People who have lost an arm above the elbow need a light everyday arm that works without batteries, for eating, dressing, carrying and steadying things for the sound hand. We want a cable-controlled prosthetic arm with a three-finger hand. The shoulder harness pulls one cord to work the hand. The sound hand sets the elbow, the turn about the upper arm and the wrist, and each must then stay put. A grip must last without effort. The arm is worn under a sleeve and meets sweat and rain, but is not immersed. A fitter joins it to the wearer's laminated socket and adjusts it with hand tools.

The maker is a prosthetics firm with an assembly bench and local suppliers for castings, machining, plastics, sheet metal, textiles, heat treatment, composites and coatings.

| Target | Value |
|---|---|
| Volume | 1,000 a year |
| Mass, without socket and harness | 430 g at most |
| Load in the palm | 50 N |
| Moment on the locked elbow | 18 N m |
| Elbow travel | at least 105°, locking every 20° or closer |
| Unlocking, forearm unloaded | 20 N at most |
| Elbow axis to fingertips | 350 to 440 mm |
| Width at elbow / wrist | 95 / 55 mm at most |
| Turn about the upper arm | holds 15 N sideways at the palm |
| Wrist | turns at least 150°, holds 0.7 N m |
| Object grasped | 70 mm |
| Pinch, at any opening | at least 15 N |
| Push on one closed fingertip, in the grip's plane | 90 N |
| Harness | 2.5 mm cord, 50 mm of pull, 120 N |
| Socket | laminated 3 mm thick over a 65 mm diameter, at least 12 mm long |
| Duty | 300 openings a day, serviced yearly |

The designer's answer:

**What 50 N in the palm does**

I put the palm load 70 mm beyond the wrist and the wrist 280 mm from the elbow. The load then gives 50 × 0.35 = 17.5 N m at the elbow, in line with the 18 N m asked. With the elbow locked, the joint above it takes the same moment as bending, or about 19 N m with the arm held straight, as it lies 31 mm further from the load. A sideways push of 15 N at the palm turns that joint with 5.3 N m. The hand adds 115 mm, so the reach is 395 mm.

**A brake that is also the bearing**

The upper joint needs friction that holds the arm's turn, and a bearing that takes 19 N m of bending. I let one dry acetal ring do both. It is 62.6 mm outside, 55 mm inside and 1 mm thick, and lies between the socket ring and a base plate. Two disc springs under a thin M8 nut press it with 1,400 N. At a friction coefficient of 0.15 the lining gives 1,400 × 0.15 × 0.0294 = 6.2 N m, and the centre bush adds about 1 N m.

Bending starts to lift one edge at 1,400 N × 13.9 mm = 19 N m, where 13.9 mm is (31.3² + 27.5²) / (4 × 31.3). A lining of half the diameter would lift at about 10 N m, so it has to sit at the rim. The springs work in series and are squeezed 0.7 mm together, so 0.1 mm of wear costs up to 14% of the force; one spring alone would lose up to 29%. A washer keyed to the stud keeps the ring's drag from turning the nut.

**An elbow that locks in metal, inside a plastic forearm**

A friction lock at a similar radius would need 18 / (0.15 × 0.029) = 4,100 N, which is too much to set by hand. I choose a toothed sector with nine notches 15° apart, from 0 to 120°. A sprung bolt meets it about 21 mm from the axis, so it carries 18 / 0.021 = 860 N. Sector and bolt are hardened 42CrMo4.

The forearm is an ABS shell with a 1.7 mm wall. It widens all the way from wrist to elbow, so one long core draws out at the elbow end, and 1,000 a year justify the mould. I don't let the bolt load the ABS. A milled aluminium carrier holds the bolt, and two 1.5 mm aluminium straps join the carrier to the elbow shaft. The shell meets the straps at the shaft and at a 6 mm sleeve on each side, 57 mm ahead of it. Each sleeve takes 17.5 / 0.057 / 2 = 154 N, about 9 MPa on the shell.

The 8 mm shaft runs in two flanged polymer bushes, at the ends of a tube pressed through the elbow body. Shaft and bolt share the load as a couple, which leaves about 400 N on each bush.

A slider on top of the forearm draws the bolt back. A ball detent holds it out for free swing: its spring gives 2.8 N/mm × 4 mm = 11 N. The flexion stop lies 0.7° past the last notch, so that the bolt can drop in there.

**Turning the wrist without pulling the cord**

A cord outside the wrist, at 24 mm radius, would wind up 38 mm in a quarter turn, as much as the hand's whole stroke. So the cord runs through a hollow 20 mm spigot, 3.9 mm off its axis. The spigot turns in two flanged bushes in an insert bonded into the shell. With 50 N in the palm the front bush carries 50 × 87 / 13 = 335 N. A circlip keeps the hand in, whatever the brake's setting.

The brake is a phenolic shoe under four disc springs at 210 N. Shoe and bushes rub at 8.5 and 10 mm radius. With a coefficient near 0.23 that gives 210 × 18.5 mm × 0.23 = 0.9 N m. A hexagon key from below sets it.

Behind the wrist the cord runs straight to two acetal sheaves under a slot in the shell. Their fork is screwed to the lock carrier, so the sheaves don't load the shell round its slot.

**One spring, one crank, three fingers**

If the cord closed the hand, a 15 N pinch at half opening would cost about 40 N of steady pull at the drum for as long as the grip lasts. So a spring closes the hand and the cord opens it.

Cord and spring act on one drum between the palm plates. The cord lies at 17.25 mm radius, and 128° of turn takes 38.5 mm. The spring is a 1 × 8 mm steel strip of about 0.28 N m per radian, wound 155° in assembly. It gives 0.77 N m shut and 1.4 N m open, or 45 and 81 N on the cord.

The drum must turn the fingers 40°. A gear pair of 3.2 to 1 would give 0.77 × 3.2 = 2.5 N m at the fingers when shut, about 19 N of pinch. I use a crank and rod instead. Shut, the rod passes 3.1 mm from the drum's axis and 20 mm from the fingers', so the fingers get 5.0 N m, or 39 N before friction. Leverage is lowest near half opening. Open, the rod carries up to 1.4 / 0.0039 = 360 N, so its crank pin is hardened and ground.

Both fingers turn on one post, and a link swings the thumb 22° the other way. The tips then stand 79 mm apart. The drum can run 18° past shut, so the tips still press once the pivots wear.

**Making, assembling and servicing**

Hand plates, fingers and finger lever are flat, so they are laser-cut from 3 mm 7075 aluminium, with the bearing holes reamed. Round pieces are turned. Cover, elbow housing and slider are moulded like the shell. Bushes, springs for the brakes, screws and standard pins are bought. Screws are locked by a dry nylon patch, because liquid threadlocker cracks ABS.

The elbow and turntable are built first. The wrist unit is bonded in from the front, with the brake screw passing the shell to set its angle while the glue cures. The lock unit is tilted in from the elbow end. The hand is closed with its palm plate, and a slotted disc winds the spring before it is screwed down. Hand and forearm go on last. For service, three screws free the hand from its base, and a snapped-in cover gives access to the turntable nut.

**Against the brief**

- Volume: the moulds and laser-cut plates suit 1,000 a year; the bench's capacity isn't shown until the assembly time is worked out.
- Mass: missed. My estimate is 34 + 106 + 195 + 157 = 492 g, 14% over. The steel lock and closing spring are where I would look first, but together they weigh under 70 g and can't shed the 62 g alone. Before release the forearm shell, lock carrier and hand plates must get lighter too, with their strength worked out again, or the buyer must accept 492 g. None of this lightening is in the model yet: it still has all these parts at their present weight.
- Palm load and locked elbow: not shown yet. Stresses in bolt, carrier, straps and elbow body at 18 N m must be worked out against their materials' strength; the whole arm is to be tested. I estimate 1.4° of give.
- Elbow travel: met, 120° in 15° steps.
- Unlocking: to be tested; estimate 10 to 13 N. Under load the notch clamps the bolt, so the wearer must lift the forearm first.
- Reach: met, 395 mm.
- Widths: met, 82 mm over the pivot screws and 48 mm at the wrist. Use under a sleeve is to be tried, as the slider stands about 6 mm proud.
- Upper-arm turn: 7 / 0.35 = 20 N by calculation; friction to be tested.
- Wrist: travel met, 180°; the 0.9 N m is to be tested.
- Grasp: met, 79 mm.
- Pinch: to be tested; estimate 34 N shut and 21 N at the lowest.
- Fingertip push: the finger reaches about 92 MPa, against a yield of about 500 MPa; pins, link and thumb are to be calculated, then tested.
- Harness: cord met, 2.5 mm in a 2.8 mm drum groove; travel met, 38.5 mm. Pull is to be tested; estimate 99 N fully open.
- Socket: met, 65 mm with 14.8 mm of straight length.
- Duty: to be tested. The closing spring cycles between about 580 and 1,050 MPa (6 × 1.4 N m / 8 mm³), with perhaps 1,160 MPa at its worst place, 110,000 times a year. I still have to compare this with the strip's fatigue strength; if that falls short, the spring must be redrawn.
- Sweat and rain: to be tested. There are no seals, and both brakes run dry. Lock bolt, sector and closing spring are only blackened, with grease at most, so they need a coating that resists sweat; none is in the model yet.

One fault stays open and one trade-off remains. The turntable has no reserve against lifting: with the arm straight, 50 N in the palm and the arm's own weight give about 20 N m, just past the 19 N m at which its edge starts to lift. It tips only at about twice that, but backing off the nut for an easier turn lowers both limits. It needs a higher spring force before release, with the effort of turning the arm worked out again. The wrist brake needs a key, so the wearer can't change its friction on the move.

design.py (build123d, millimetres) builds the pieces and their assembly, and ends with product, the parts list, where each made piece names the folder of its shop programs. Its other words: bodies: what moves as one, the first standing still; joins: how the copies of a body hold; joints: a tree, each at 0 in the pose drawn; after: joints that move first; holds_by: the pair that keeps a setting, or hand, or load; flexible: thin and springy; stops: copies that meet at the end of a range; loops: pins that close a linkage; followers: pushed along until they touch; springs: their two ends; cables: drawn only; order: each copy with the way it comes from, and how far; show: about six seconds of the product at work; stands: false if it is held, hung or bolted down; mounted: what a wall, door or bench holds; carries: the load of its use; yearly: how many are made in a year; spec: the ratings, loads, sizes and flows of such a product; tools: tool points with their payload. Part 1 of 3:

FILE: design.py
"""Body-powered above-elbow arm: friction turntable, locking elbow, friction wrist and a cord-opened three-finger hand."""
import functools
import math

from build123d import *


# ---------------------------------------------------------------- axes
ELBOW_HEIGHT = 35
FOREARM = 280
FLEXION, STRAIGHT, LOCK_PITCH, NOTCHES = 105, 0, 15, 9    # as drawn, first notch, step and count
BENT = STRAIGHT + LOCK_PITCH * (NOTCHES - 1)    # the stop acts just before the shell's edge would meet the wearer's socket
OVERTRAVEL = 0.7                       # the flexion stop lies past the last notch, so that the bolt can drop in
WRIST_ROLL, WRIST_TURN = -15, 90
LEAD = 0.3                             # lead-in chamfer on bores and shaft ends
DRAFT = math.tan(math.radians(0.6))
SCREW_HOLE = 3.2                       # for M3
TAP_DRILL = {2.5: 2.05, 3: 2.5, 4: 3.3, 5: 4.2, 6: 5}
PITCH = {2.5: 0.45, 3: 0.5, 4: 0.7, 5: 0.8, 6: 1, 8: 1.25}

# ---------------------------------------------------------------- friction stack of the turntable
JOURNAL_D, PLAY = 8, 0.06
BUSH_OD, BUSH_FLANGE, BUSH_FLANGE_T, BUSH_L = 9, 15, 0.5, 2.5
NUT_M, NUT_AF, NUT_H = 8, 13, 4
KEY_AF, KEY_OD, KEY_T, KEY_PLAY = 6, 16, 1.5, 0.15
TABLE_SPRING, TABLE_SPRINGS = dict(outside=18, inside=8.2, t=1, high=1.15), 2    # in series, each 1.5 high when free: 1400 N on 0.7 mm of travel
SPRING_SEAT = BUSH_FLANGE_T + KEY_T
NUT_SEAT = SPRING_SEAT + TABLE_SPRINGS * TABLE_SPRING["high"]
LINING_OD, LINING_ID, LINING_T = 62.6, 55, 1

# ---------------------------------------------------------------- turntable; heights from the elbow axis
HOUSING_TOP = 28
BASE_D, BASE_T = 66, 2.5
BASE_SCREW_X, BASE_WINDOW_D, BASE_WINDOW_R, BASE_WINDOWS = 17, 10, 21, (45, 135, 225, 315)
RING_Z = HOUSING_TOP + BASE_T + LINING_T
RING_D, RING_H, RING_WALL = 65, 15, 1.2
RING_FLOOR, RING_RIB_D, RING_GROOVE, RING_RAMP = 2.2, 61.7, 1.2, 0.8
RING_HUB, RING_LIP, RING_LIP_D = RING_FLOOR, 0.4, 63    # the floor under the bush, and the lip that centres the lining
RING_WELL_D, RING_COLLAR, RING_COLLAR_D, RING_CONE_ANGLE = 19, 5, 22, 30    # a collar round the springs stiffens the floor
COVER_D, COVER_SKIRT, COVER_H, COVER_WALL, COVER_CORNER = 61.4, 3, 9.8, 1, 2
BARB_D, BARB_LAND, BARB_ARC, BARBS, PRY_W, PRY_R = 62.4, 1.05, 12, 3, 5, 28
STUD_M, STUD_IN, STUD_FLATS, STUD_PLAIN = 6, 10, 2.8, 6    # the key washer sits on the plain land between the flats' foot and the thread's end
STUD_TOP = LINING_T + RING_HUB + NUT_SEAT + NUT_H

# ---------------------------------------------------------------- elbow
HOUSING_R, HOUSING_DEPTH, HOUSING_FLAT, HOUSING_STEP = 33, 28.3, 32, -7.4
HOUSING_FRONT_R, HOUSING_FRONT_DEPTH, HOUSING_CORNER, HOUSING_FRONT_CORNER = 31.3, 27.3, 26, 25
HOUSING_WALL, HOUSING_SLOT, HOUSING_SLOT_END = 1.3, 12.4, 19
BODY_W, BODY_R, BODY_SLIT, BODY_SLIT_TOP = 17, 8.5, 4.1, 17
BODY_HEAD, BODY_HEAD_ROOT, BODY_HEAD_TIP = 44, 7.5, 4    # the head backs the base plate out to near the lining
STUD_THREAD, STUD_DRILL = 8.5, 10.5    # depths in the body
TUBE_D, TUBE_BORE, TUBE_HALF, PRESS = 11, 9, 30.6, 0.05
SHAFT_D, SHAFT_M, SHAFT_THREAD = 8, 5, 11
ELBOW_BUSH_FLANGE, ELBOW_BUSH_FLANGE_T, ELBOW_BUSH_L, ELBOW_BUSH_Y = 13, 0.5, 7.5, 32.1
SECTOR_R, SECTOR_T, SECTOR_HUB, SECTOR_PIN_D, SECTOR_PIN_Z = 23, 4, 9, 4, 12
SECTOR_WINDOW_D, SECTOR_WINDOW_R, SECTOR_WINDOWS = 9, 12.4, (136, 189, 242, 295)
NOTCH_W, NOTCH_X, HORN_XS = 2.4, -19.6, (-24.6, -26.5)

# ---------------------------------------------------------------- forearm; x from the elbow axis, z toward the side that flexes
SHELL_WALL = 1.7
SHELL_ROWS = [  # x, half width, top, bottom, and how full the upper and the lower half are (2 is an ellipse)
    (-280, 24.0, 24.0, -24.0, 2, 2), (-265, 24.15, 24.15, -24.15, 2, 2), (-250, 24.3, 24.3, -24.3, 2, 2),
    (-235, 24.45, 24.45, -24.45, 2, 2), (-220, 24.6, 24.6, -24.6, 2, 2), (-205, 24.75, 24.75, -24.75, 2, 2),
    (-190, 24.95, 24.95, -24.95, 2, 2), (-175, 25.3, 25.5, -25.25, 2, 2), (-160, 26.0, 26.5, -25.7, 2, 2),
    (-145, 27.1, 28.0, -26.5, 2, 2), (-130, 28.8, 29.9, -27.8, 2.05, 2), (-115, 30.9, 31.7, -29.7, 2.1, 2.05),
    (-100, 33.2, 32.9, -31.8, 2.25, 2.1), (-85, 35.3, 33.5, -33.4, 2.45, 2.2), (-70, 36.6, 33.8, -34.2, 2.65, 2.25),
    (-55, 37.1, 34.0, -34.45, 2.75, 2.3), (-40, 37.3, 34.2, -34.6, 2.8, 2.3), (-25, 37.5, 34.4, -34.8, 2.8, 2.3),
    (-10, 37.75, 34.65, -35.05, 2.8, 2.3), (5, 38.0, 34.9, -35.3, 2.8, 2.3), (20, 38.25, 35.15, -35.55, 2.8, 2.3)]
EAR_R = 6.6
EAR_TOP = 68                           # where the opening's edge runs into the ear
OPENING_FRONT = [(-61, 33, 6), (-36, 20.3, 120)]    # side view of the opening's edge, down to the ear
OPENING_BACK = [(-4, -25, 30), (-2.5, -EAR_R, 2)]
LAMINATE, SOCKET_GAP, SCALLOP_R = 3, 2.5, 32    # the socket's wall over the ring, the room in front of it at full flexion, and the blunt edge that faces it
SHOULDER_R, SHOULDER_L = 21.8, 6
SEAT_D, SEAT_RIB_D, SEAT_RIB = 41.5, 38.5, 2    # for the wrist insert
STRAP_Y, STRAP_T, STRAP_EYE_R = 32.7, 1.5, 6.3
STRAP_BELLY, STRAP_END = ((-37, 0.5), 9.5), ((-61, -0.5), 6.5)    # centre and radius
PAD_Y = STRAP_Y + STRAP_T
EAR_Y, WASHER_D, WASHER_T = 37.2, 12, 1
SIDE_SCREW_X, SIDE_SCREW_M, SIDE_HEAD_D, SIDE_SCREW_Y, SLEEVE_D = -57, 2.5, 4.7, 37, 6
STRAP_PIN_XS, STRAP_PIN_Z, STRAP_PIN_D, STRAP_PIN_L = (-63, -37), -2, 3, 6
CORD_D, CORD_BORE, TAIL_HOLE_X, TAIL_HOLE_LEAN = 2.5, 3, -73.5, 14
OUTLET_Y, SHEAVES = 8.2, ((-87.2, 23), (-72.5, 27.2))    # the cord passes under the front sheave and over the back one
SHEAVE_PITCH_R, SHEAVE_D, SHEAVE_W, SHEAVE_GROOVE_R, SHEAVE_PIN_D, SHEAVE_BORE = 3 * CORD_D, 14, 4, 1.5, 3, 3.1
OUTLET_W, OUTLET_SLIT, OUTLET_FOOT, OUTLET_EYE_R, OUTLET_SCREW_PITCH = 8, 4.4, 5.5, 3.2, 6
OUTLET_LOBE, OUTLET_BENDS = ((-87.2, 16.8), 3.2), ((-72.5, 20.5, 5), (-55, 2, 5))    # the cheeks' lower edge; the lobe keeps a slack cord in line
CORD_SLOT_XS, CORD_SLOT_W = (-86, -65.6), 5    # the cord's hole is drawn out to a slot for its sheave

# ---------------------------------------------------------------- elbow lock
BOLT_Z, BOLT_D, BOLT_TAIL_D, BOLT_PLAY, BOLT_BLADE = -7, 6, 4, 0.04, 2.3
LOCK_FREE, LOCK_TRAVEL = 9.5, 10       # where the detent holds the bolt out, and where the slider stops
BOLT_TIP, BOLT_SHOULDER, BOLT_STEP, BOLT_END = -19.3, -23.4, -54, -109.5
BLADE_LEAD, BLADE_BEVEL, BLADE_BEVEL_ANGLE, BLADE_FILLET, BOLT_SLIT, BOLT_SLIT_L = 0.2, 1.1, 30, 0.5, 1.6, 9.7
BOLT_PIN_XS, SPRING_PIN_D = (-102.5, -107), 1.5
CARRIER_BACK, CARRIER_SEAT, CARRIER_LIP, CARRIER_LIP_Z, CARRIER_REAMED, CARRIER_FILLET = -98, -85, -21.4, -9.5, 45, 3.2
SPINE_W, SHANK_W, SHANK_FROM, SHANK_BORE = 11, 8, -59, 4.1    # the square nose that takes the bolt's load, and the shank that guides its tail under the slider
SPINE_LOW, SPINE_HIGH = BOLT_Z - SPINE_W / 2, BOLT_Z + SPINE_W / 2
BAR_X, BAR_W, BAR_BORE, BAR_BORE_Y = -49, 12, 8.5, 14.5    # the hollow cross bar that the elbow's moment twists
BAR_PAD_T, BAR_PAD_XS, BAR_FOOT_XS, BAR_PAD_LOW, BAR_PAD_HIGH = 4.5, (-66.5, -33.5), (-59, -38), -7, 3.5
DETENT_Y, DETENT_M, DETENT_THREAD, BALL_D, DETENT_SCREW_L = 21, 4, 7.5, 3, 6    # the screw is driven home on the floor of the bar's near hollow, so nothing is left to set
DETENT_R, DETENT_GROOVE, DETENT_RELIEF, DETENT_RAMP = 1.6, 0.6, 1.1, 8    # radius and depth of the groove; depth and angle of the ramp that the ball runs down as the bolt locks
BALL_Y = (BOLT_D - BOLT_PLAY + BALL_D) / 2 - DETENT_RELIEF
LOCK_SPRING = dict(wire=0.5, outer=5.6, active_coils=24, free_length=55, fitted_length=BOLT_STEP - CARRIER_SEAT)    # 4.1 N locked, 5.8 N free
DETENT_SPRING = dict(wire=0.5, outer=3.1, active_coils=13, free_length=14, fitted_length=DETENT_Y - DETENT_SCREW_L - BALL_Y - 1.1)    # 11 N in the groove, which holds 14 N along the bolt
BUMPER_X, BUMPER_L, BUMPER_W, BUMPER_T, BUMPER_R, BUMPER_SQUEEZE = -23, 6, 9, 1.5, 0.8, 0.4
SLIDER_X, SLIDER_Z, SLIDER_TILT = -106, 32.8, 4.6
SLIDER_L, SLIDER_W, SLIDER_H, SLIDER_ROUND, SLIDER_PIN_Z, SLIDER_PIN_L, TANG_L = 24.5, 8, 5.5, 1.5, 1.9, 6, 12
ARM_T, SLOT_W, SLOT_FRONT, SLOT_BACK = 1.5, 1.8, -125, SLIDER_X + TANG_L / 2

# ---------------------------------------------------------------- wrist; x from the wrist face
BASE_FACE, HAND_BASE_D, LUG_X, LUG_T, LUG_GAP, LUG_SCREW = -0.5, 41, -7.5, 3, 17.4, (-4.2, 13)
FAR_LUG_W, FAR_LUG_T = 12, 6
GUARD_LUG_ZS = (10.5, 17.5)
FLANGE_BACK, SPIGOT_D, SPIGOT_BORE, SPIGOT_FLOOR = 2, 20, 14, 2.8
WRIST_BUSH_OD, WRIST_BUSH_FLANGE, WRIST_BUSH_FLANGE_T, WRIST_BUSH_L = 21, 25, 0.5, 3
INSERT_X, INSERT_D, INSERT_L = FLANGE_BACK + WRIST_BUSH_FLANGE_T, SEAT_D - 0.15, 16
SEAT_END, BRAKE_X = INSERT_X + INSERT_L, INSERT_X + INSERT_L / 2
WRIST_SHIM_X, WRIST_SHIM_D, WRIST_SHIM_T = SEAT_END + WRIST_BUSH_FLANGE_T, 28, 0.3    # DIN 988
CLIP_X, CLIP_T, CLIP_GROOVE_D, CLIP_GROOVE_W, CLIP_MARGIN = WRIST_SHIM_X + WRIST_SHIM_T, 1.2, 19, 1.3, 1.5    # DIN 471 for a shaft of 20
CLIP_BACK, CLIP_TIP, CLIP_LUG, CLIP_HOLE, CLIP_GAP = 2.6, 1.4, 4, 2, 2
SPIGOT_END = CLIP_X + CLIP_GROOVE_W + CLIP_MARGIN
WRIST_PIN_R, WRIST_PIN_D, WRIST_PIN_L, WRIST_SLOT_W, WRIST_WINDOW = 15.8, 4, 6, 7.6, (40, 61)    # the windows' angles are from the brake
BRAKE_M, BRAKE_PITCH, BRAKE_THREAD, BRAKE_SCREW_L, BRAKE_KEY, BRAKE_HOLE = 10, 1, 7, 8, 5, 10.2    # its screw is reached from under the forearm
BRAKE_DRUM_D, BRAKE_GROOVE_W, SHOE_D, SHOE_L, SHOE_PIN_D, SHOE_PIN_L = 17, 9.8, 8.9, 5, 4, 3.5
WRIST_SPRING, WRIST_SPRINGS = dict(outside=8, inside=4.2, t=0.4, high=0.45), 4    # DIN 2093 A 8, 0.6 high when free: 210 N, for 0.9 N m
GUIDE_D, GUIDE_L, GUIDE_SEAT, GUIDE_FLARE, GUIDE_EXIT = 9, 5.5, 3.5, 6.3, 0.5

# ---------------------------------------------------------------- hand; (x, z) from the wrist face, y across the palm
PLATE_T, LINK_T = 3, 2
PALM_Y, MIDDLE_Y, INDEX_Y, THUMB_PLATE_Y = -10, -6.5, 12.5, 16    # near faces
LEVER_Y, ROD_Y, LINK_Y = 3.4, 6.6, 10.3    # near faces
FINGER_AT, THUMB_AT, DRUM_AT = (-57, -17), (-52, 23), (-23.5, 0)
KNUCKLE, THUMB_TAIL = (-10, 9.5), (21, -8.5)    # the link's pins, from the finger's and the thumb's pivot
PALM_HALF, STEM_HALF, HUB_R = 19, 8, 6.5
FINGER_TIP, FINGER_PAD = (-57.5, 65.5), (-52.5, 61.5)
DISC_D, DISC_SCREW_R, DISC_SLOT, DISC_SLOT_ANGLE = 27, 10.4, (5.7, 3.05), 28
DISC_SCREW_ANGLES = (60, 180, 300)
POST_D, HUB_END_D, HUB_D, COLLAR_D, LINK_POST_COLLAR, POST_THREAD = 5, 8, 9, 10.5, 7, 6.5
THUMB_PIVOT_D, THUMB_HEAD_D, THUMB_HEAD_T, THUMB_FLOAT, SHIM_T = 6, 9, 3, 0.1, 0.5
LINK_W, LINK_EYE_R, LINK_PIN_HEAD_T = 6.6, 4.2, 0.8
DRUM_D, DRUM_NEAR, DRUM_FAR, DRUM_FLOOR_Y, DRUM_ROOM_D = 37, -6.8, 6.4, 1.5, 34
CORD_Y, DRUM_ROOT_D, GROOVE_W = 3.9, 32, 2.8
DRUM_SLEEVE_D, DRUM_SLEEVE_Y = 7.5, 14.4
CORD_R, CORD_LEAVES = (DRUM_ROOT_D + CORD_D) / 2, 45    # where the cord runs off the drum
GUARD_GAP, GUARD_W, GUARD_ROOT, GUARD_END, GUARD_MOUTH = 0.4, 1.6, 82, 160, 4.8
DRUM_POCKET_D, DRUM_POCKET_R, DRUM_POCKET_DEPTH, DRUM_POCKETS = 7, 10.5, 4.1, (35, 80, 125, 170)    # they lighten it from inside
FERRULE_D, FERRULE_L, ANCHOR_W, ANCHOR_R, ANCHOR_ANGLE, ANCHOR_HOLE = 3.8, 7, 4, 12.5, 160, 2.7    # the cord's crimped end lies in a pocket under the spring, and a drilled hole leads to the groove
CRANK_R, CRANK_ANGLE, CRANK_SEAT, CRANK_SEAT_L = 8, -34, 4, 4.7
DRUM_TURN, DRUM_OVERRUN = 128, 18      # from shut to open, on 39 mm of cord; and past shut, so that the tips still press once play and wear are taken up
ROCKER_R, ROCKER_ANGLE, ROD_PIN_SEAT = 21, 62, 4
ROD_HEEL, ROD_BOW, ROD_NOTCH_PLAY = ((-8.5, 0.3), 2.2), ((8, 1), 8), 0.3    # centre and radius
HOOK_W, HOOK_L, HOOK_GAP = 2, 4, 0.15    # notch for the closing spring
DRUM_WINDOW_W, DRUM_WINDOW_ENDS = 4, (10, -6.5)    # where the spring passes the drum's wall; degrees from each end of its lead-out
AXLE_D, AXLE_AF, AXLE_COLLAR, AXLE_END = 5.5, 2.8, 7, 3
STRIP_T, STRIP_W, STRIP_LEG, STRIP_CLASP, STRIP_HOOK, STRIP_HOOK_R, STRIP_HOOK_L = 1, 8, 4.6, 2.4, 105, 1.2, 1.2    # closing spring
STRIP_RADII = (3.6, 5.9, 7.3, *(8 + 0.75 * k for k in range(11)))    # its half turns
STRIP_PLAY, STRIP_BEND_R, STRIP_TAIL = 0.02, 8, (80, 19.6)    # its tail lies on the outside of the drum's wall; angle and radius
STRIP_PRELOAD, STRIP_CAMBER = 155, 9

MIN = (Align.CENTER, Align.CENTER, Align.MIN)
MAX = (Align.CENTER, Align.CENTER, Align.MAX)


# ================================================================ sketches
def polar(r, angle):
    return r * math.cos(math.radians(angle)), r * math.sin(math.radians(angle))


def plus(a, b):
    return a[0] + b[0], a[1] + b[1]


def turn(p, angle):
    return plus(polar(p[0], angle), polar(p[1], angle + 90))


def heading(a, b):
    return math.degrees(math.atan2(b[1] - a[1], b[0] - a[0]))


def outline(*corners):
    """A counter-clockwise outline. (x, y, r) is a corner rounded to r; ((x, y), r) is an eye of radius r about that point."""
    eyes = [c if len(c) == 2 else (c[:2], 0) for c in corners]
    runs = []
    for (a, ra), (b, rb) in zip(eyes, eyes[1:] + eyes[:1]):
        out = heading(a, b) - math.degrees(math.asin((rb - ra) / math.dist(a, b))) - 90
        runs.append((plus(a, polar(ra, out)), plus(b, polar(rb, out)), out))
    with BuildSketch() as sketch:
        with BuildLine():
            for (centre, r), before, after in zip(eyes, runs[-1:] + runs, runs):
                if r:
                    CenterArc(centre, r, before[2], (after[2] - before[2]) % 360)
                Line(after[0], after[1])
        make_face()
        for x, y, r in (c for c in corners if len(c) == 3 and c[2]):
            fillet(sketch.vertices().sort_by_distance((x, y, 0))[0], r)
    return sketch.sketch


def half_section(points):
    """The (radius, z) half section of a turned piece. A third number makes the edge that ends there an arc of that radius."""
    with BuildSketch(Plane.XZ) as sketch:
        with BuildLine():
            for a, b in zip(points, points[1:] + points[:1]):
                RadiusArc(a[:2], b[:2], b[2]) if len(b) > 2 else Line(a[:2], b)
        make_face()
    return sketch.sketch


def dished(r, z, rise, corner):
    """A dome for half_section, from (r, z) to the axis: a corner arc and the crown that runs on from it."""
    high, up = abs(rise), math.copysign(1, rise)
    crown = (r * r + high * high - 2 * r * corner) / (2 * (high - corner))
    x, y = polar(corner, heading((0, high - crown), (r - corner, 0)))
    return [(r, z), (r - corner + x, z + up * y, -up * corner), (0, z + rise, -up * crown)]


def steps(z, *lands, lead=(LEAD, LEAD), ramp=0):
    """The outside of a stepped shaft from z upward, by (diameter, z where it ends), with a lead-in at each end."""
    points = []
    for d, end in lands:
        points, z = points + [(d / 2, z + ramp * bool(points)), (d / 2, end)], end
    (r0, z0), (r1, z1) = points[0], points[-1]
    return [(r0 - lead[0], z0), (r0, z0 + lead[0]), *points[1:-1], (r1, z1 - lead[1]), (r1 - lead[1], z1)]


def on_axis(profile):
    return half_section([(0, profile[0][1]), *profile, (0, profile[-1][1])])


def bore(d, z0, z1, lead=LEAD):
    """The inside of a turned piece from z1 down to z0, with a lead-in at each end."""
    return [(d / 2 + lead, z1), (d / 2, z1 - lead), (d / 2, z0 + lead), (d / 2 + lead, z0)]


def drilled(d, depth, thread=None, thread_depth=0):
    """A blind hole down from z = 0, with the drill's point, and its thread."""
    mouth = [(thread / 2, 0), (thread / 2, -thread_depth), (d / 2, -thread_depth)] if thread else [(d / 2, 0)]
    with BuildPart() as hole:
        revolve(half_section([(0, 0), *mouth, (d / 2, -depth), (0, -depth - 0.3 * d)]), Axis.Z)
    return hole.part


def near(at, y):
    """A place in the side view whose z points to the near side."""
    return Location(Plane((at[0], y, at[1]), (1, 0, 0), (0, -1, 0)))


def far(at, y):
    return Location(Plane((at[0], y, at[1]), (1, 0, 0), (0, 1, 0)))


def outward(at, y):
    return far(at, y) if y > 0 else near(at, y)


def along(x, y=0, z=0):
    """A place whose z runs along the forearm, toward the elbow."""
    return Location(Plane((x, y, z), (0, 1, 0), (1, 0, 0)))


# ================================================================ turntable
RING_OUTSIDE = steps(-RING_LIP, (RING_D, RING_H))
RING_BORE, RIB_Z = RING_D - 2 * RING_WALL, RING_FLOOR + RING_GROOVE
RING_CUP = [(RING_BORE / 2 + LEAD, RING_H), (RING_BORE / 2, RING_H - LEAD), (RING_BORE / 2, RING_COLLAR + RING_RAMP), (RING_RIB_D / 2, RING_COLLAR)]
RING_UNDERCUT = [(RING_RIB_D / 2, RIB_Z), (RING_BORE / 2, RIB_Z), (RING_BORE / 2, RING_FLOOR)]
RING_CONE_FOOT = RING_COLLAR_D / 2 + (RING_COLLAR - RING_FLOOR) / math.tan(math.radians(RING_CONE_ANGLE))
RING_CONE = [(RING_CONE_FOOT, RING_FLOOR), (RING_COLLAR_D / 2, RING_COLLAR)]
RING_WELL = [(RING_WELL_D / 2, RING_COLLAR), (RING_WELL_D / 2, RING_HUB)]
RING_SEAT = [(BUSH_OD / 2 + LEAD, RING_HUB), (BUSH_OD / 2, RING_HUB - LEAD), (BUSH_OD / 2, 0)]
RING_RECESS = [(RING_LIP_D / 2, 0), (RING_LIP_D / 2, -RING_LIP)]


def make_socket_ring():
    """The cup that is laminated into the wearer's socket; its outside is diamond knurled."""
    with BuildPart() as ring:
        revolve(half_section(RING_OUTSIDE + RING_CUP + RING_UNDERCUT + RING_CONE + RING_WELL + RING_SEAT + RING_RECESS), Axis.Z)
    return ring.part


def cover_dome(wall):
    r, rise = COVER_D / 2 - wall, COVER_H - COVER_SKIRT - wall
    with BuildPart() as dome:
        revolve(half_section([(0, 0), (r, 0), *dished(r - COVER_SKIRT * DRAFT, COVER_SKIRT, rise, COVER_CORNER - wall)]), Axis.Z)
    return dome.part


def cover_outside():
    """Three barbs snap under the ring's rib; a screwdriver lifts the cover by its notch."""
    root = (COVER_D - COVER_WALL) / 2
    with BuildPart() as cover:
        add(cover_dome(0))
        barb = half_section([(root, 0), (BARB_D / 2, 0), (BARB_D / 2, BARB_LAND), (root, BARB_LAND)])
        for k in range(BARBS):
            revolve(Rot(0, 0, 90 - BARB_ARC / 2 + k * 360 / BARBS) * barb, Axis.Z, BARB_ARC)
        with Locations((0, PRY_R, COVER_SKIRT)):
            Box(PRY_W, PRY_W, COVER_H, align=(Align.CENTER, Align.MIN, Align.MIN), mode=Mode.SUBTRACT)
    return cover.part


def make_ring_cover():
    with BuildPart() as cover:
        add(cover_outside())
        add(cover_dome(COVER_WALL), mode=Mode.SUBTRACT)
    return cover.part


def flat_ring(outside, inside, t):
    with BuildPart() as ring:
        with BuildSketch():
            Circle(outside / 2)
            Circle(inside / 2, mode=Mode.SUBTRACT)
        extrude(amount=t)
    return ring.part


def make_friction_disc():
    """The dry friction lining at the rim: it is brake and thrust bearing, and takes the arm's bending moment."""
    return flat_ring(LINING_OD, LINING_ID, LINING_T)


STUD_OUTSIDE = steps(-STUD_IN, (STUD_M, 0), (JOURNAL_D - PLAY, STUD_TOP), lead=(0.7, 0.8))


def make_turntable_stud():
    with BuildPart() as stud:
        revolve(on_axis(STUD_OUTSIDE), Axis.Z)
        with Locations((0, 0, STUD_FLATS)), GridLocations(0, KEY_AF + NUT_M, 1, 2):    # flats for the key washer and the spanner
            Box(NUT_M, NUT_M, STUD_TOP, align=MIN, mode=Mode.SUBTRACT)
    return stud.part


def make_key_washer():
    """Keyed to the stud's plain land, it keeps the ring's drag from the springs and the nut."""
    with BuildPart() as washer:
        with BuildSketch():
            Circle((JOURNAL_D + KEY_PLAY) / 2)
            Rectangle(KEY_OD, KEY_AF + KEY_PLAY, mode=Mode.INTERSECT)
        keyhole = extrude(amount=KEY_T, mode=Mode.PRIVATE)
        Cylinder(KEY_OD / 2, KEY_T, align=MIN)
        add(keyhole, mode=Mode.SUBTRACT)
    return washer.part


BASE_SCREWS = [(-BASE_SCREW_X, 0), (BASE_SCREW_X, 0)]
BASE_HOLE, BASE_SINK = 3.2, 6.8


def make_base_plate():
    with BuildPart() as plate:
        with BuildSketch():
            Circle(BASE_D / 2)
            with Locations(*[polar(BASE_WINDOW_R, angle) for angle in BASE_WINDOWS]):
                Circle(BASE_WINDOW_D / 2, mode=Mode.SUBTRACT)
        extrude(amount=BASE_T)
        with Locations((0, 0, BASE_T)):
            Hole(STUD_M / 2 + 0.05)
            with Locations(*BASE_SCREWS):
                CounterSinkHole(BASE_HOLE / 2, BASE_SINK / 2, counter_sink_angle=90)
    return plate.part


# ================================================================ elbow
def body_outline():
    half = [(BODY_R, HOUSING_TOP - BODY_HEAD_ROOT, 5.5), (BODY_HEAD / 2, HOUSING_TOP - BODY_HEAD_TIP, 1), (BODY_HEAD / 2, HOUSING_TOP, 0.5)]
    return outline(((0, 0), BODY_R), *half, *[(-x, y, r) for x, y, r in reversed(half)])


def make_elbow_body():
    """Carries the stud above, the bearing tube below, and the sector in its slit."""
    with BuildPart() as body:
        extrude(body_outline(), BODY_W / 2, both=True)
        with Locations((0, BODY_SLIT_TOP)):
            Box(2 * BODY_HEAD, 2 * BODY_HEAD, BODY_SLIT, align=(Align.CENTER, Align.MAX, Align.CENTER), mode=Mode.SUBTRACT)
        with Locations((0, 0, BODY_W / 2)):
            CounterSinkHole(TUBE_D / 2, TUBE_D / 2 + LEAD, counter_sink_angle=90)
        with Locations((0, SECTOR_PIN_Z, BODY_W / 2)):
            CounterSinkHole(SECTOR_PIN_D / 2, SECTOR_PIN_D / 2 + LEAD, counter_sink_angle=90)
        with Locations(far((0, 0), HOUSING_TOP)):
            add(drilled(TAP_DRILL[STUD_M], STUD_DRILL, STUD_M, STUD_THREAD), mode=Mode.SUBTRACT)
            with Locations(*BASE_SCREWS):
                Hole(1.5, BODY_HEAD_ROOT)
    return body.part


TUBE_OUTSIDE = steps(-TUBE_HALF, (TUBE_D - 0.1, -BODY_W / 2 - 1), (TUBE_D + PRESS, TUBE_HALF), lead=(0.2, 0.2), ramp=1)


def make_bearing_tube():
    with BuildPart() as tube:
        revolve(half_section(TUBE_OUTSIDE + bore(TUBE_BORE, -TUBE_HALF, TUBE_HALF)), Axis.Z)
    return tube.part


NOTCH_TURNS = [90 - STRAIGHT - k * LOCK_PITCH for k in range(NOTCHES)]    # where the bolt points, in the sector's frame


def sector_outline():
    """The toothed arc before its notches, with a horn at each end that the lock carrier meets."""
    def horn(face, way, angle):
        (_, low), (x, z) = face[0], face[-1]
        root = (-math.sqrt(SECTOR_R ** 2 - low ** 2), low)
        return [turn(p, angle) for p in (root, *face, (x + 1.2, z + way * 2), (root[0] + 1.5, z + way * 5))]
    land, pad = SPINE_LOW - BUMPER_SQUEEZE, SPINE_LOW - BUMPER_T    # the land takes over once the bumper is squeezed
    straight = horn([(BUMPER_X + 0.3, land), (BUMPER_X + 0.3, pad), (HORN_XS[0], pad)], -1, NOTCH_TURNS[0])
    bent = horn([(HORN_XS[1], SPINE_HIGH)], 1, NOTCH_TURNS[-1] - OVERTRAVEL)
    back = [(SECTOR_HUB, -3), (SECTOR_HUB, 3), (4, BODY_SLIT_TOP - 0.5), (-4, BODY_SLIT_TOP - 0.5), (-10, BODY_SLIT_TOP - 1.5)]
    with BuildSketch() as sketch:
        with BuildLine():
            ThreePointArc(bent[0], polar(SECTOR_R, 225), straight[0])
            Polyline(*straight, *back, *reversed(bent))
        make_face()
        for corner in back[:4] + [straight[-1], bent[-1]]:
            fillet(sketch.vertices().sort_by_distance((*corner, 0))[0], 3)
    return sketch.sketch


def make_lock_sector():
    with BuildPart() as sector:
        with BuildSketch():
            add(sector_outline())
            with Locations(*[Rot(0, 0, angle) * Pos(NOTCH_X - 3, BOLT_Z) for angle in NOTCH_TURNS]):
                SlotCenterToCenter(6, NOTCH_W, mode=Mode.SUBTRACT)
            with Locations(*[polar(SECTOR_WINDOW_R, angle) for angle in SECTOR_WINDOWS]):
                Circle(SECTOR_WINDOW_D / 2, mode=Mode.SUBTRACT)
        extrude(amount=SECTOR_T)
        Hole(TUBE_D / 2 + 0.05)
        with Locations((0, SECTOR_PIN_Z)):
            Hole(SECTOR_PIN_D / 2)
    return sector.part


@functools.cache
def housing_form(wall):
    """The elbow ball, or with a wall the room in it: a full back with two flats, and a slimmer front that passes into the forearm."""
    top = HOUSING_TOP + bool(wall)

    def ball(r, depth, corner):
        waist = r - wall - HOUSING_TOP * DRAFT
        return half_section([(0, top), (waist + top * DRAFT, top), *dished(waist, 0, wall - depth, corner - wall)])
    with BuildPart() as form:
        revolve(ball(HOUSING_R, HOUSING_DEPTH, HOUSING_CORNER), Axis.Z)
        split(bisect_by=Plane((HOUSING_STEP + wall, 0, 0), z_dir=(1, 0, DRAFT)))
        for side in (1, -1):
            split(bisect_by=Plane((0, side * (HOUSING_FLAT - wall), 0), z_dir=(0, -side, DRAFT)))
        revolve(ball(HOUSING_FRONT_R, HOUSING_FRONT_DEPTH, HOUSING_FRONT_CORNER), Axis.Z)
    return form.part


def housing_slot():
    low, high = -HOUSING_R, HOUSING_TOP + 1
    with BuildPart() as slot:
        for z in (low, high):
            with BuildSketch(Plane.XY.offset(z)), Locations((HOUSING_SLOT_END + z * DRAFT, 0)):
                Rectangle(2 * HOUSING_R, HOUSING_SLOT + 2 * z * DRAFT, align=(Align.MAX, Align.CENTER))
        loft(ruled=True)
    return slot.part


HOUSING_HOLE = TUBE_BORE + 0.3


def make_elbow_housing():
    """Hangs on the two bushes, with its rim under the base plate; it slides off once they are drawn."""
    with BuildPart() as housing:
        add(housing_form(0))
        add(housing_form(HOUSING_WALL), mode=Mode.SUBTRACT)
        add(housing_slot(), mode=Mode.SUBTRACT)
        Cylinder(HOUSING_HOLE / 2, 3 * HOUSING_R, rotation=(90, 0, 0), mode=Mode.SUBTRACT)
    return housing.part


SHAFT_OUTSIDE = steps(-EAR_Y, (SHAFT_D - 0.07, EAR_Y), lead=(0.5, 0.5))


def make_elbow_shaft():
    with BuildPart() as shaft:
        revolve(on_axis(SHAFT_OUTSIDE), Axis.Z)
        Hole(TAP_DRILL[SHAFT_M] / 2)
        with Locations((0, 0, EAR_Y), Pos(0, 0, -EAR_Y) * Rot(180, 0, 0)):
            Cylinder(SHAFT_M / 2, SHAFT_THREAD, align=MAX, mode=Mode.SUBTRACT)
    return shaft.part


# ================================================================ forearm
def shell_section(x, half, top, bottom, upper, lower, wall):
    points = []
    for k in range(32):
        c, s = polar(1, 270 + k * 360 / 32)
        high, n = (top, upper) if s > 0 else (-bottom, lower)
        reach = (abs(c) ** n + abs(s) ** n) ** (-1 / n)
        points.append((x, (half - wall) * c * reach, (high - wall) * s * reach))
    return Face(Wire(Edge.make_spline([Vector(p) for p in points], periodic=True, parameters=list(range(33)))))


@functools.cache
def shell_outside():
    with BuildPart() as skin:
        loft([shell_section(*row, 0) for row in SHELL_ROWS])
        end = SHELL_ROWS[0][1] + 0.2
        with BuildSketch():    # the rolled shoulder at the wrist
            with BuildLine():
                RadiusArc((-FOREARM, SHOULDER_R), (SHOULDER_L - FOREARM, end), SHOULDER_L + 0.5)
                Polyline((SHOULDER_L - FOREARM, end), (SHOULDER_L - FOREARM, end + 2), (-FOREARM - 1, end + 2), (-FOREARM - 1, SHOULDER_R), (-FOREARM, SHOULDER_R))
            make_face()
        revolve(axis=Axis.X, mode=Mode.SUBTRACT)
    return skin.part


@functools.cache
def shell_room():
    """The inside behind the wrist, with flat pads for the straps."""
    with BuildPart() as room:
        loft([shell_section(*row, SHELL_WALL) for row in SHELL_ROWS[1:]])
        split(bisect_by=Plane.YZ.offset(SEAT_END + SEAT_RIB - FOREARM))
        for side in (1, -1):
            split(bisect_by=Plane((STRAP_PIN_XS[0], side * PAD_Y, 0), z_dir=(DRAFT, -side, 0)))
    return room.part


def shell_seat():
    """The wrist insert goes in from the front, up to a rib."""
    with BuildPart() as seat:
        with BuildSketch(), Locations((-FOREARM, 0)):
            Polygon((0, 0), (SEAT_END + SEAT_RIB, 0), (SEAT_END + SEAT_RIB, SEAT_RIB_D / 2 - SEAT_RIB * DRAFT), (SEAT_END, SEAT_RIB_D / 2),
                    (SEAT_END, SEAT_D / 2), (0, SEAT_D / 2 + SEAT_END * DRAFT), align=None)
        revolve(axis=Axis.X)
    return seat.part


def shell_trim():
    """All that lies ahead of the elbow opening and its two ears."""
    reach, front = 50, -FOREARM - 30
    with BuildSketch() as edge:
        add(outline((front, -reach, 0), (OPENING_BACK[0][0] - 2, -reach, 0), OPENING_BACK[0], (OPENING_BACK[1][0], 0, 0), (0, 0, 0),
                    (*polar(EAR_R, EAR_TOP), 0), *reversed(OPENING_FRONT), (OPENING_FRONT[0][0] - 8, reach, 0), (front, reach, 0)))
        Circle(EAR_R)
        fillet(edge.vertices().sort_by_distance((*OPENING_BACK[1][:2], 0))[0], OPENING_BACK[1][2])
    with BuildPart() as trim:
        extrude(Plane.XZ * edge.sketch, reach, both=True)
        with Locations(Rot(0, 90 - BENT, 0) * Pos(SCALLOP_R - RING_D / 2 - LAMINATE - SOCKET_GAP, 0, RING_Z)):
            Cylinder(SCALLOP_R, 2 * reach, align=MIN, mode=Mode.SUBTRACT)
    return trim.part


def shell_side_tool(side):
    """Pivot bore with its washer seat."""
    with BuildPart() as tool:
        with Locations(outward((0, 0), side * EAR_Y)):
            Cylinder(WASHER_D / 2 + 0.2, 2, align=MIN)
            Cylinder(SHAFT_D / 2 + 0.05, EAR_Y - STRAP_Y, align=MAX)
    return tool.part


def shell_top_tools():
    """The slots for the release arm and for the cord."""
    with BuildPart() as tools:
        with Locations(((SLOT_FRONT + SLOT_BACK) / 2, 0, 20)):
            Box(SLOT_BACK - SLOT_FRONT, SLOT_W, 40, align=MIN)
        with BuildSketch(Plane.XY.offset(20)), Locations((sum(CORD_SLOT_XS) / 2, OUTLET_Y)):
            RectangleRounded(CORD_SLOT_XS[1] - CORD_SLOT_XS[0], CORD_SLOT_W, 1)
        extrude(amount=40)
    return tools.part


TAIL_HOLE_MOUTH, BRAKE_HOLE_MOUTH = Rot(TAIL_HOLE_LEAN, 0, 0) * Pos(TAIL_HOLE_X, 0, 35), Rot(180, 0, 0) * Pos(BRAKE_X - FOREARM, 0, 25)
SHELL_HOLES = [(TAIL_HOLE_MOUTH, CORD_BORE), (BRAKE_HOLE_MOUTH, BRAKE_HOLE), *[(outward((SIDE_SCREW_X, 0), side * (SIDE_SCREW_Y + 0.5)), SLEEVE_D) for side in (1, -1)]]
SHELL_HOLE_DEPTH = 6


def make_forearm_shell():
    with BuildPart() as shell:
        add(shell_outside())
        add(shell_room(), mode=Mode.SUBTRACT)
        add(shell_trim(), mode=Mode.INTERSECT)
        for tool in (shell_seat(), shell_side_tool(1), shell_side_tool(-1), shell_top_tools()):
            add(tool, mode=Mode.SUBTRACT)
        for place, d in SHELL_HOLES:
            with Locations(place):
                Cylinder(d / 2, SHELL_HOLE_DEPTH, align=MAX, mode=Mode.SUBTRACT)
    return shell.part


STRAP_PINS = [(x, STRAP_PIN_Z) for x in STRAP_PIN_XS]


def make_side_strap():
    with BuildPart() as strap:
        extrude(outline(((0, 0), STRAP_EYE_R), STRAP_BELLY, STRAP_END, STRAP_BELLY), STRAP_T)
        Hole(SHAFT_D / 2)
        with Locations(*STRAP_PINS):
            Hole(STRAP_PIN_D / 2)
        with Locations((SIDE_SCREW_X, 0)):
            Hole(SLEEVE_D / 2)
    return strap.part


SLEEVE_OUTSIDE = steps(STRAP_Y - SIDE_SCREW_Y, (SLEEVE_D - 0.04, 0), lead=(LEAD, 0.1))
SLEEVE_BORE = SIDE_SCREW_M + 0.2


def make_side_sleeve():
    """Dowels shell and strap together, so that the screw only clamps, and on metal."""
    with BuildPart() as sleeve:
        revolve(on_axis(SLEEVE_OUTSIDE), Axis.Z)
        CounterSinkHole(SLEEVE_BORE / 2, SIDE_HEAD_D / 2, counter_sink_angle=90)
    return sleeve.part


OUTLET_SCREW_XS = [BAR_X + side * OUTLET_SCREW_PITCH / 2 for side in (-1, 1)]
OUTLET_FLOOR, SHEAVE_PIN_HOLE = SPINE_HIGH + OUTLET_FOOT, SHEAVE_PIN_D - 0.02


def outlet_outline():
    front, back = BAR_X - BAR_W / 2, BAR_X + BAR_W / 2
    return outline((front, SPINE_HIGH, 0.5), (back, SPINE_HIGH, 0.5), (back, OUTLET_FLOOR + 0.5, 1), (BAR_X + 1, OUTLET_FLOOR + 0.5, 5),
                   *[(at, OUTLET_EYE_R) for at in reversed(SHEAVES)], OUTLET_LOBE, *OUTLET_BENDS)


def make_cord_outlet():
    """A fork for the two sheaves. It is screwed to the carrier's cross bar, so that the shell takes none of the cord's pull."""
    with BuildPart() as outlet:
        extrude(outlet_outline(), OUTLET_W / 2, both=True)
        with Locations((BAR_X, OUTLET_FLOOR)):
            Box(-4 * BAR_X, -2 * BAR_X, OUTLET_SLIT, align=(Align.CENTER, Align.MIN, Align.CENTER), mode=Mode.SUBTRACT)
        with Locations(*[(*at, OUTLET_W / 2) for at in SHEAVES]):
            CounterSinkHole(SHEAVE_PIN_HOLE / 2, SHEAVE_PIN_HOLE / 2 + LEAD, counter_sink_angle=90)
        with Locations(*[near((x, 0), SPINE_HIGH) for x in OUTLET_SCREW_XS]):
            Hole(1.5, OUTLET_FOOT + 1)
    return outlet.part


SHEAVE_OUTSIDE = steps(-SHEAVE_W / 2, (SHEAVE_D, SHEAVE_W / 2), lead=(0.2, 0.2))
SHEAVE_HOLLOW = (SHEAVE_PITCH_R - CORD_D / 2 + SHEAVE_GROOVE_R, 0)


def make_sheave():
    with BuildPart() as sheave:
        revolve(half_section(SHEAVE_OUTSIDE + bore(SHEAVE_BORE, -SHEAVE_W / 2, SHEAVE_W / 2)), Axis.Z)
        Torus(SHEAVE_HOLLOW[0], SHEAVE_GROOVE_R, mode=Mode.SUBTRACT)
    return sheave.part


# ================================================================ elbow lock
def carrier_pads(xs):
    """Plan of the two pads for the straps, or of the shorter feet under them."""
    with BuildSketch() as sketch:
        with Locations((sum(xs) / 2, 0)), GridLocations(0, 2 * STRAP_Y - BAR_PAD_T, 1, 2):
            Rectangle(xs[1] - xs[0], BAR_PAD_T)
    return sketch.sketch


def carrier_cross(xs):
    """Plan of cross bar, nose and shank, with pads or feet at the bar's ends."""
    with BuildSketch() as sketch:
        with Locations((BAR_X, 0)):
            Rectangle(BAR_W, 2 * STRAP_Y)
            Rectangle(CARRIER_LIP - BAR_X, SPINE_W, align=(Align.MIN, Align.CENTER))
            Rectangle(BAR_X - CARRIER_BACK, SHANK_W, align=(Align.MAX, Align.CENTER))
        add(carrier_pads(xs))
        fillet([v for v in sketch.vertices() if abs(abs(v.X - BAR_X) - BAR_W / 2) < 0.01 and abs(v.Y) < STRAP_Y - 1], CARRIER_FILLET)
    return sketch.sketch


def make_lock_carrier():
    with BuildPart() as carrier:
        for plan, low, high in ((carrier_pads(BAR_PAD_XS), SPINE_HIGH, BAR_PAD_HIGH), (carrier_cross(BAR_PAD_XS), BAR_PAD_LOW, SPINE_HIGH), (carrier_cross(BAR_FOOT_XS), SPINE_LOW, BAR_PAD_LOW)):
            extrude(Pos(0, 0, low) * plan, high - low, dir=(0, 0, 1))
        with Locations((BOLT_SHOULDER, 0, CARRIER_LIP_Z)):    # the nose is stepped to clear the sector
            Box(5, 2 * SPINE_W, SPINE_W, align=(Align.MIN, Align.CENTER, Align.MIN), mode=Mode.SUBTRACT)
        with Locations(*[(SHANK_FROM, 0, BOLT_Z + side * SHANK_W) for side in (1, -1)]):
            Box(SHANK_FROM - CARRIER_BACK, 2 * SHANK_W, SHANK_W, align=(Align.MAX, Align.CENTER, Align.CENTER), mode=Mode.SUBTRACT)
        with Locations(along(CARRIER_LIP, 0, BOLT_Z)):
            Cylinder(BOLT_D / 2 - 0.1, CARRIER_LIP - CARRIER_SEAT, align=MAX, mode=Mode.SUBTRACT)
            Cylinder(BOLT_D / 2, CARRIER_REAMED, align=MAX, mode=Mode.SUBTRACT)
            Hole(SHANK_BORE / 2)
        with Locations(far((BAR_X, BOLT_Z), STRAP_Y)):
            add(drilled(BAR_BORE, STRAP_Y - BAR_BORE_Y), mode=Mode.SUBTRACT)
        with Locations(near((BAR_X, BOLT_Z), -STRAP_Y)):
            Hole(BAR_BORE / 2, STRAP_Y - DETENT_Y)
        with Locations(*[(x, OUTLET_Y, SPINE_HIGH) for x in OUTLET_SCREW_XS]):
            Hole(SCREW_HOLE / 2, SPINE_W)
        for side in (1, -1):
            with Locations(outward((SIDE_SCREW_X, 0), side * STRAP_Y)):
                Hole(SIDE_SCREW_M / 2, BAR_PAD_T)
            with Locations(*[outward(pin, side * STRAP_Y) for pin in STRAP_PINS]):
                Hole(STRAP_PIN_D / 2, BAR_PAD_T)
        with Locations(near((BAR_X, BOLT_Z), -DETENT_Y)):
            add(drilled(TAP_DRILL[DETENT_M], DETENT_Y, DETENT_M, DETENT_THREAD), mode=Mode.SUBTRACT)
    return carrier.part


BOLT_OUTSIDE = steps(BOLT_END, (BOLT_TAIL_D - BOLT_PLAY, BOLT_STEP), (BOLT_D - BOLT_PLAY, BOLT_TIP))
DETENT_HOLLOW, RELIEF_HOLLOW = [((BOLT_D - BOLT_PLAY) / 2 - depth + DETENT_R, x) for depth, x in ((DETENT_GROOVE, BAR_X + LOCK_FREE), (DETENT_RELIEF, BAR_X))]
RELIEF_END = plus(RELIEF_HOLLOW, polar(LOCK_FREE, 90 - DETENT_RAMP))
BLADE_BEVEL_W = BLADE_BEVEL * math.tan(math.radians(BLADE_BEVEL_ANGLE))


def make_lock_bolt():
    """Along z: a blade that drops into the sector, groove and ramp for the detent, and a slit for the release arm."""
    with BuildPart() as bolt:
        revolve(on_axis(BOLT_OUTSIDE), Axis.Z)
        with BuildSketch(Plane.XZ):
            with Locations(DETENT_HOLLOW):
                Circle(DETENT_R)
            SlotArc(Edge.make_line(RELIEF_HOLLOW, RELIEF_END), 2 * DETENT_R)
        revolve(axis=Axis.Z, mode=Mode.SUBTRACT)
        for side, wide, deep in ((1, BLADE_BEVEL_W, BLADE_BEVEL), (-1, BLADE_LEAD, BLADE_LEAD)):    # the bevel trails as the forearm falls, so the blade finds the next notch early
            with BuildSketch(Plane.YZ) as flank:
                half = BOLT_BLADE / 2
                corners = [(half - wide, BOLT_TIP), (half, BOLT_TIP - deep), (half, BOLT_SHOULDER), (BOLT_D, BOLT_SHOULDER), (BOLT_D, BOLT_TIP)]
                Polygon(*[(side * y, z) for y, z in corners[::side]], align=None)
                fillet(flank.vertices().sort_by_distance((side * half, BOLT_SHOULDER, 0))[0], BLADE_FILLET)
            extrude(amount=BOLT_D, both=True, mode=Mode.SUBTRACT)
        with Locations((0, 0, BOLT_END)):
            Box(BOLT_SLIT, BOLT_D, BOLT_SLIT_L, align=MIN, mode=Mode.SUBTRACT)
        with Locations(*[(0, 0, x) for x in BOLT_PIN_XS]):
            Cylinder(SPRING_PIN_D / 2, BOLT_D, rotation=(0, 90, 0), mode=Mode.SUBTRACT)
    return bolt.part


def on_slider(x, z):
    return plus((SLIDER_X, SLIDER_Z), turn((x, z), SLIDER_TILT))


ARM_PINS = [(x, BOLT_Z) for x in BOLT_PIN_XS] + [on_slider(0, SLIDER_PIN_Z)]
TANG_H, TANG_EDGE = 4, 2.6


def make_release_arm():
    """Joins the slider to the bolt right under it. It stops at both ends of the slot, in line with the thumb's push."""
    stop, half, foot = SLOT_FRONT + LOCK_TRAVEL, TANG_L / 2, BOLT_Z - 3.5
    tang = [(*on_slider(x, z), r) for x, z, r in ((half, -0.3, 0), (half, TANG_EDGE, 0.5), (0, TANG_H, 8), (-half, TANG_EDGE, 0.5), (-half, -0.3, 0))]
    with BuildPart() as arm:
        extrude(outline((SLOT_BACK, foot, 1), *tang, (stop, on_slider(stop - SLIDER_X, -0.3)[1], 0), (stop, 27.5, 0.5), (BOLT_END, 24, 3), (BOLT_END, foot, 1)), ARM_T)
        with Locations(*ARM_PINS):
            Hole(SPRING_PIN_D / 2)
    return arm.part


def slider_pocket():
    half = TANG_L / 2 + 0.15
    with BuildPart() as pocket:
        extrude(Plane.XZ * outline((-half, -1, 0), (half, -1, 0), (half, TANG_EDGE + 0.1, 0.5), (0, TANG_H + 0.1, 8), (-half, TANG_EDGE + 0.1, 0.5)), ARM_T / 2 + 0.05, both=True)
    return pocket.part

def slider_form():
    """A segment of a wheel with drafted cheeks and rounded edges."""
    half, foot = SLIDER_L / 2, 0.6
    crown = (half ** 2 + (SLIDER_H - foot) ** 2) / (2 * (SLIDER_H - foot))
    with BuildPart() as form:
        with Locations((0, 0, SLIDER_H - crown)):
            Cylinder(crown, 2 * SLIDER_W, rotation=(90, 0, 0))
        for side in (1, -1):
            split(bisect_by=Plane((0, side * SLIDER_W / 2, 0), z_dir=(0, -side, -3 * DRAFT)))
        fillet(form.edges().filter_by(GeomType.LINE, reverse=True), SLIDER_ROUND)
        split(bisect_by=Plane.XY)
        for side in (1, -1):
            split(bisect_by=Plane((side * half, 0, 0), z_dir=(-side, 0, -3 * DRAFT)))
    return form.part


def make_slider():
    with BuildPart() as slider:
        add(slider_form())
        add(slider_pocket(), mode=Mode.SUBTRACT)
        with Locations(near((0, SLIDER_PIN_Z), 0)):
            Hole(SPRING_PIN_D / 2)
    return slider.part


def coil(spring):
    return flat_ring(spring["outer"], spring["outer"] - 2 * spring["wire"], spring["fitted_length"])


def make_lock_spring():
    return coil(LOCK_SPRING)


def make_detent_spring():
    return coil(DETENT_SPRING)


def make_bumper():
    with BuildPart() as pad:
        with BuildSketch():
            RectangleRounded(BUMPER_L, BUMPER_W, BUMPER_R)
        extrude(amount=BUMPER_T)
    return pad.part


# ================================================================ wrist; z runs toward the elbow, x across the palm
INSERT_OUTSIDE = steps(0, (INSERT_D, INSERT_L))
INSERT_INSIDE = bore(WRIST_BUSH_OD, 0, INSERT_L)
WRIST_SLOT_HALF = WRIST_TURN - 2 * math.degrees(math.asin((WRIST_SLOT_W - WRIST_PIN_D) / 4 / WRIST_PIN_R))
INSERT_SLOTS = [(90 - WRIST_SLOT_HALF, 90 + WRIST_SLOT_HALF), (270 - WRIST_WINDOW[1], 270 - WRIST_WINDOW[0]), (270 + WRIST_WINDOW[0], 270 + WRIST_WINDOW[1])]


def make_wrist_insert():
    """Carries a bush at each end and the brake between them. The stop pin runs in its long slot."""
    with BuildPart() as insert:
        revolve(half_section(INSERT_OUTSIDE + INSERT_INSIDE), Axis.Z)
        with BuildSketch():
            for start, end in INSERT_SLOTS:
                SlotArc(CenterArc((0, 0), WRIST_PIN_R, start, end - start, mode=Mode.PRIVATE), WRIST_SLOT_W)
        extrude(amount=INSERT_L, mode=Mode.SUBTRACT)
        with Locations(near((0, INSERT_L / 2), -INSERT_D / 2)):
            add(drilled(BRAKE_M - BRAKE_PITCH, INSERT_D / 2, BRAKE_M, BRAKE_THREAD), mode=Mode.SUBTRACT)
    return insert.part


SHOE_OUTSIDE = steps(0, (SHOE_D, SHOE_L), (SHOE_PIN_D, SHOE_L + SHOE_PIN_L), lead=(0.1, LEAD))


def make_brake_shoe():
    """Bears on the floor of the spigot's groove, clear of its flanks. Its pin guides the disc springs."""
    with BuildPart() as shoe:
        revolve(on_axis(SHOE_OUTSIDE), Axis.Z)
    return shoe.part


HAND_BASE_OUTSIDE = steps(LUG_X, (HAND_BASE_D, FLANGE_BACK), (SPIGOT_D - PLAY, SPIGOT_END), lead=(LEAD, 0.5))
LUG_SCREWS = [(LUG_SCREW[0], side * LUG_SCREW[1]) for side in (1, -1)]
STEM_SCREW, GUARD_SCREW = (LUG_SCREW[0], 0), (LUG_SCREW[0], sum(GUARD_LUG_ZS) / 2)
GUARD_Y = CORD_Y - PLATE_T / 2
GUARD_LUG_Y = GUARD_Y + PLATE_T + LUG_T


def lugs():
    """Plan of the two lugs outside the palm plate, the one under the thumb plate, and the one for the cord guard."""
    with BuildSketch() as sketch:
        with Locations((PALM_Y - LUG_T / 2, 0)), GridLocations(0, LUG_GAP + PALM_HALF, 1, 2):
            Rectangle(LUG_T, PALM_HALF)
        with Locations((THUMB_PLATE_Y - FAR_LUG_T / 2, 0)):
            Rectangle(FAR_LUG_T, FAR_LUG_W)
        with Locations((GUARD_LUG_Y - LUG_T / 2, GUARD_SCREW[1])):
            Rectangle(LUG_T, GUARD_LUG_ZS[1] - GUARD_LUG_ZS[0])
    return sketch.sketch


def make_hand_base():
    with BuildPart() as base:
        revolve(on_axis(HAND_BASE_OUTSIDE), Axis.Z)
        with BuildSketch(Plane.XY.offset(LUG_X)):
            Circle(HAND_BASE_D)
            add(lugs(), mode=Mode.SUBTRACT)
        extrude(amount=BASE_FACE - LUG_X, mode=Mode.SUBTRACT)
        with Locations((0, 0, BRAKE_X - BRAKE_GROOVE_W / 2)):
            add(flat_ring(SPIGOT_D, BRAKE_DRUM_D, BRAKE_GROOVE_W), mode=Mode.SUBTRACT)
        with Locations((0, 0, CLIP_X)):
            add(flat_ring(SPIGOT_D, CLIP_GROOVE_D, CLIP_GROOVE_W), mode=Mode.SUBTRACT)
        with Locations((0, 0, SPIGOT_END)):
            Hole(SPIGOT_BORE / 2, SPIGOT_END - SPIGOT_FLOOR)
        with Locations((CORD_Y, 0, BASE_FACE)):
            Cylinder(GUIDE_D / 2, GUIDE_SEAT, align=MIN, mode=Mode.SUBTRACT)
        with Locations((0, WRIST_PIN_R)):
            Hole(WRIST_PIN_D / 2)
        with Locations(*[Plane((PALM_Y - LUG_T, z, x), z_dir=(-1, 0, 0)) for x, z in LUG_SCREWS], Plane((GUARD_LUG_Y, GUARD_SCREW[1], GUARD_SCREW[0]), z_dir=(1, 0, 0))):
            CounterSinkHole(SIDE_SCREW_M / 2 + 0.1, SIDE_HEAD_D / 2, LUG_T + 1, 90)
        with Locations(Plane((THUMB_PLATE_Y, 0, STEM_SCREW[0]), z_dir=(1, 0, 0))):
            Hole(1.5, FAR_LUG_T + 1)
    return base.part


GUIDE_OUTSIDE = steps(0, (GUIDE_D + 0.08, GUIDE_L))
GUIDE_MOUTH = [(CORD_BORE / 2 + GUIDE_FLARE - math.sqrt(GUIDE_FLARE ** 2 - (GUIDE_L - GUIDE_EXIT) ** 2), GUIDE_L), (CORD_BORE / 2, GUIDE_EXIT, -GUIDE_FLARE)]


def make_cord_guide():
    """Leads the cord off the drum into the spigot. It is knurled where it is pressed in, and the cord pulls it onto its seat."""
    with BuildPart() as guide:
        revolve(half_section(GUIDE_OUTSIDE + GUIDE_MOUTH + [(CORD_BORE / 2 + GUIDE_EXIT, 0)]), Axis.Z)
    return guide.part


# ================================================================ hand
DISC_SCREWS = [polar(DISC_SCREW_R, angle) for angle in DISC_SCREW_ANGLES]
KNUCKLE_AT, TAIL_AT = plus(FINGER_AT, KNUCKLE), plus(THUMB_AT, THUMB_TAIL)
ROCKER = polar(ROCKER_R, ROCKER_ANGLE)
CRANK_AT, ROCKER_AT = plus(DRUM_AT, polar(CRANK_R, CRANK_ANGLE)), plus(FINGER_AT, ROCKER)
LINK_ANGLE, LINK_L = heading(KNUCKLE_AT, TAIL_AT), math.dist(KNUCKLE_AT, TAIL_AT)
ROD_ANGLE, ROD_L = heading(CRANK_AT, ROCKER_AT), math.dist(CRANK_AT, ROCKER_AT)


def make_palm_plate():
    with BuildPart() as plate:
        extrude(outline((BASE_FACE, -PALM_HALF, 0.5), (BASE_FACE, PALM_HALF, 0.5), (-35, PALM_HALF, 18), (-45.5, 13.5, 4), (-50.5, -1, 20), (FINGER_AT, 4.3), (-40, -PALM_HALF - 1, 30)), PLATE_T)
        with Locations(FINGER_AT):
            Hole(SCREW_HOLE / 2)
        with Locations(*LUG_SCREWS):
            Hole(SIDE_SCREW_M / 2)
        with Locations(DRUM_AT):
            Hole(AXLE_D / 2)
            with Locations(*DISC_SCREWS):
                Hole(1.5)
    return plate.part


def make_thumb_plate():
    with BuildPart() as plate:
        extrude(outline((BASE_FACE, -STEM_HALF, 0.5), (BASE_FACE, STEM_HALF, 0.5), (-24, 9.5, 35), (THUMB_AT, 5), (-53, 2, 28), (FINGER_AT, 4.3), (-38, -STEM_HALF, 30)), PLATE_T)
        with Locations(FINGER_AT, THUMB_AT, STEM_SCREW):
            Hole(SCREW_HOLE / 2)
        with Locations(DRUM_AT):
            Hole(AXLE_END / 2)
    return plate.part
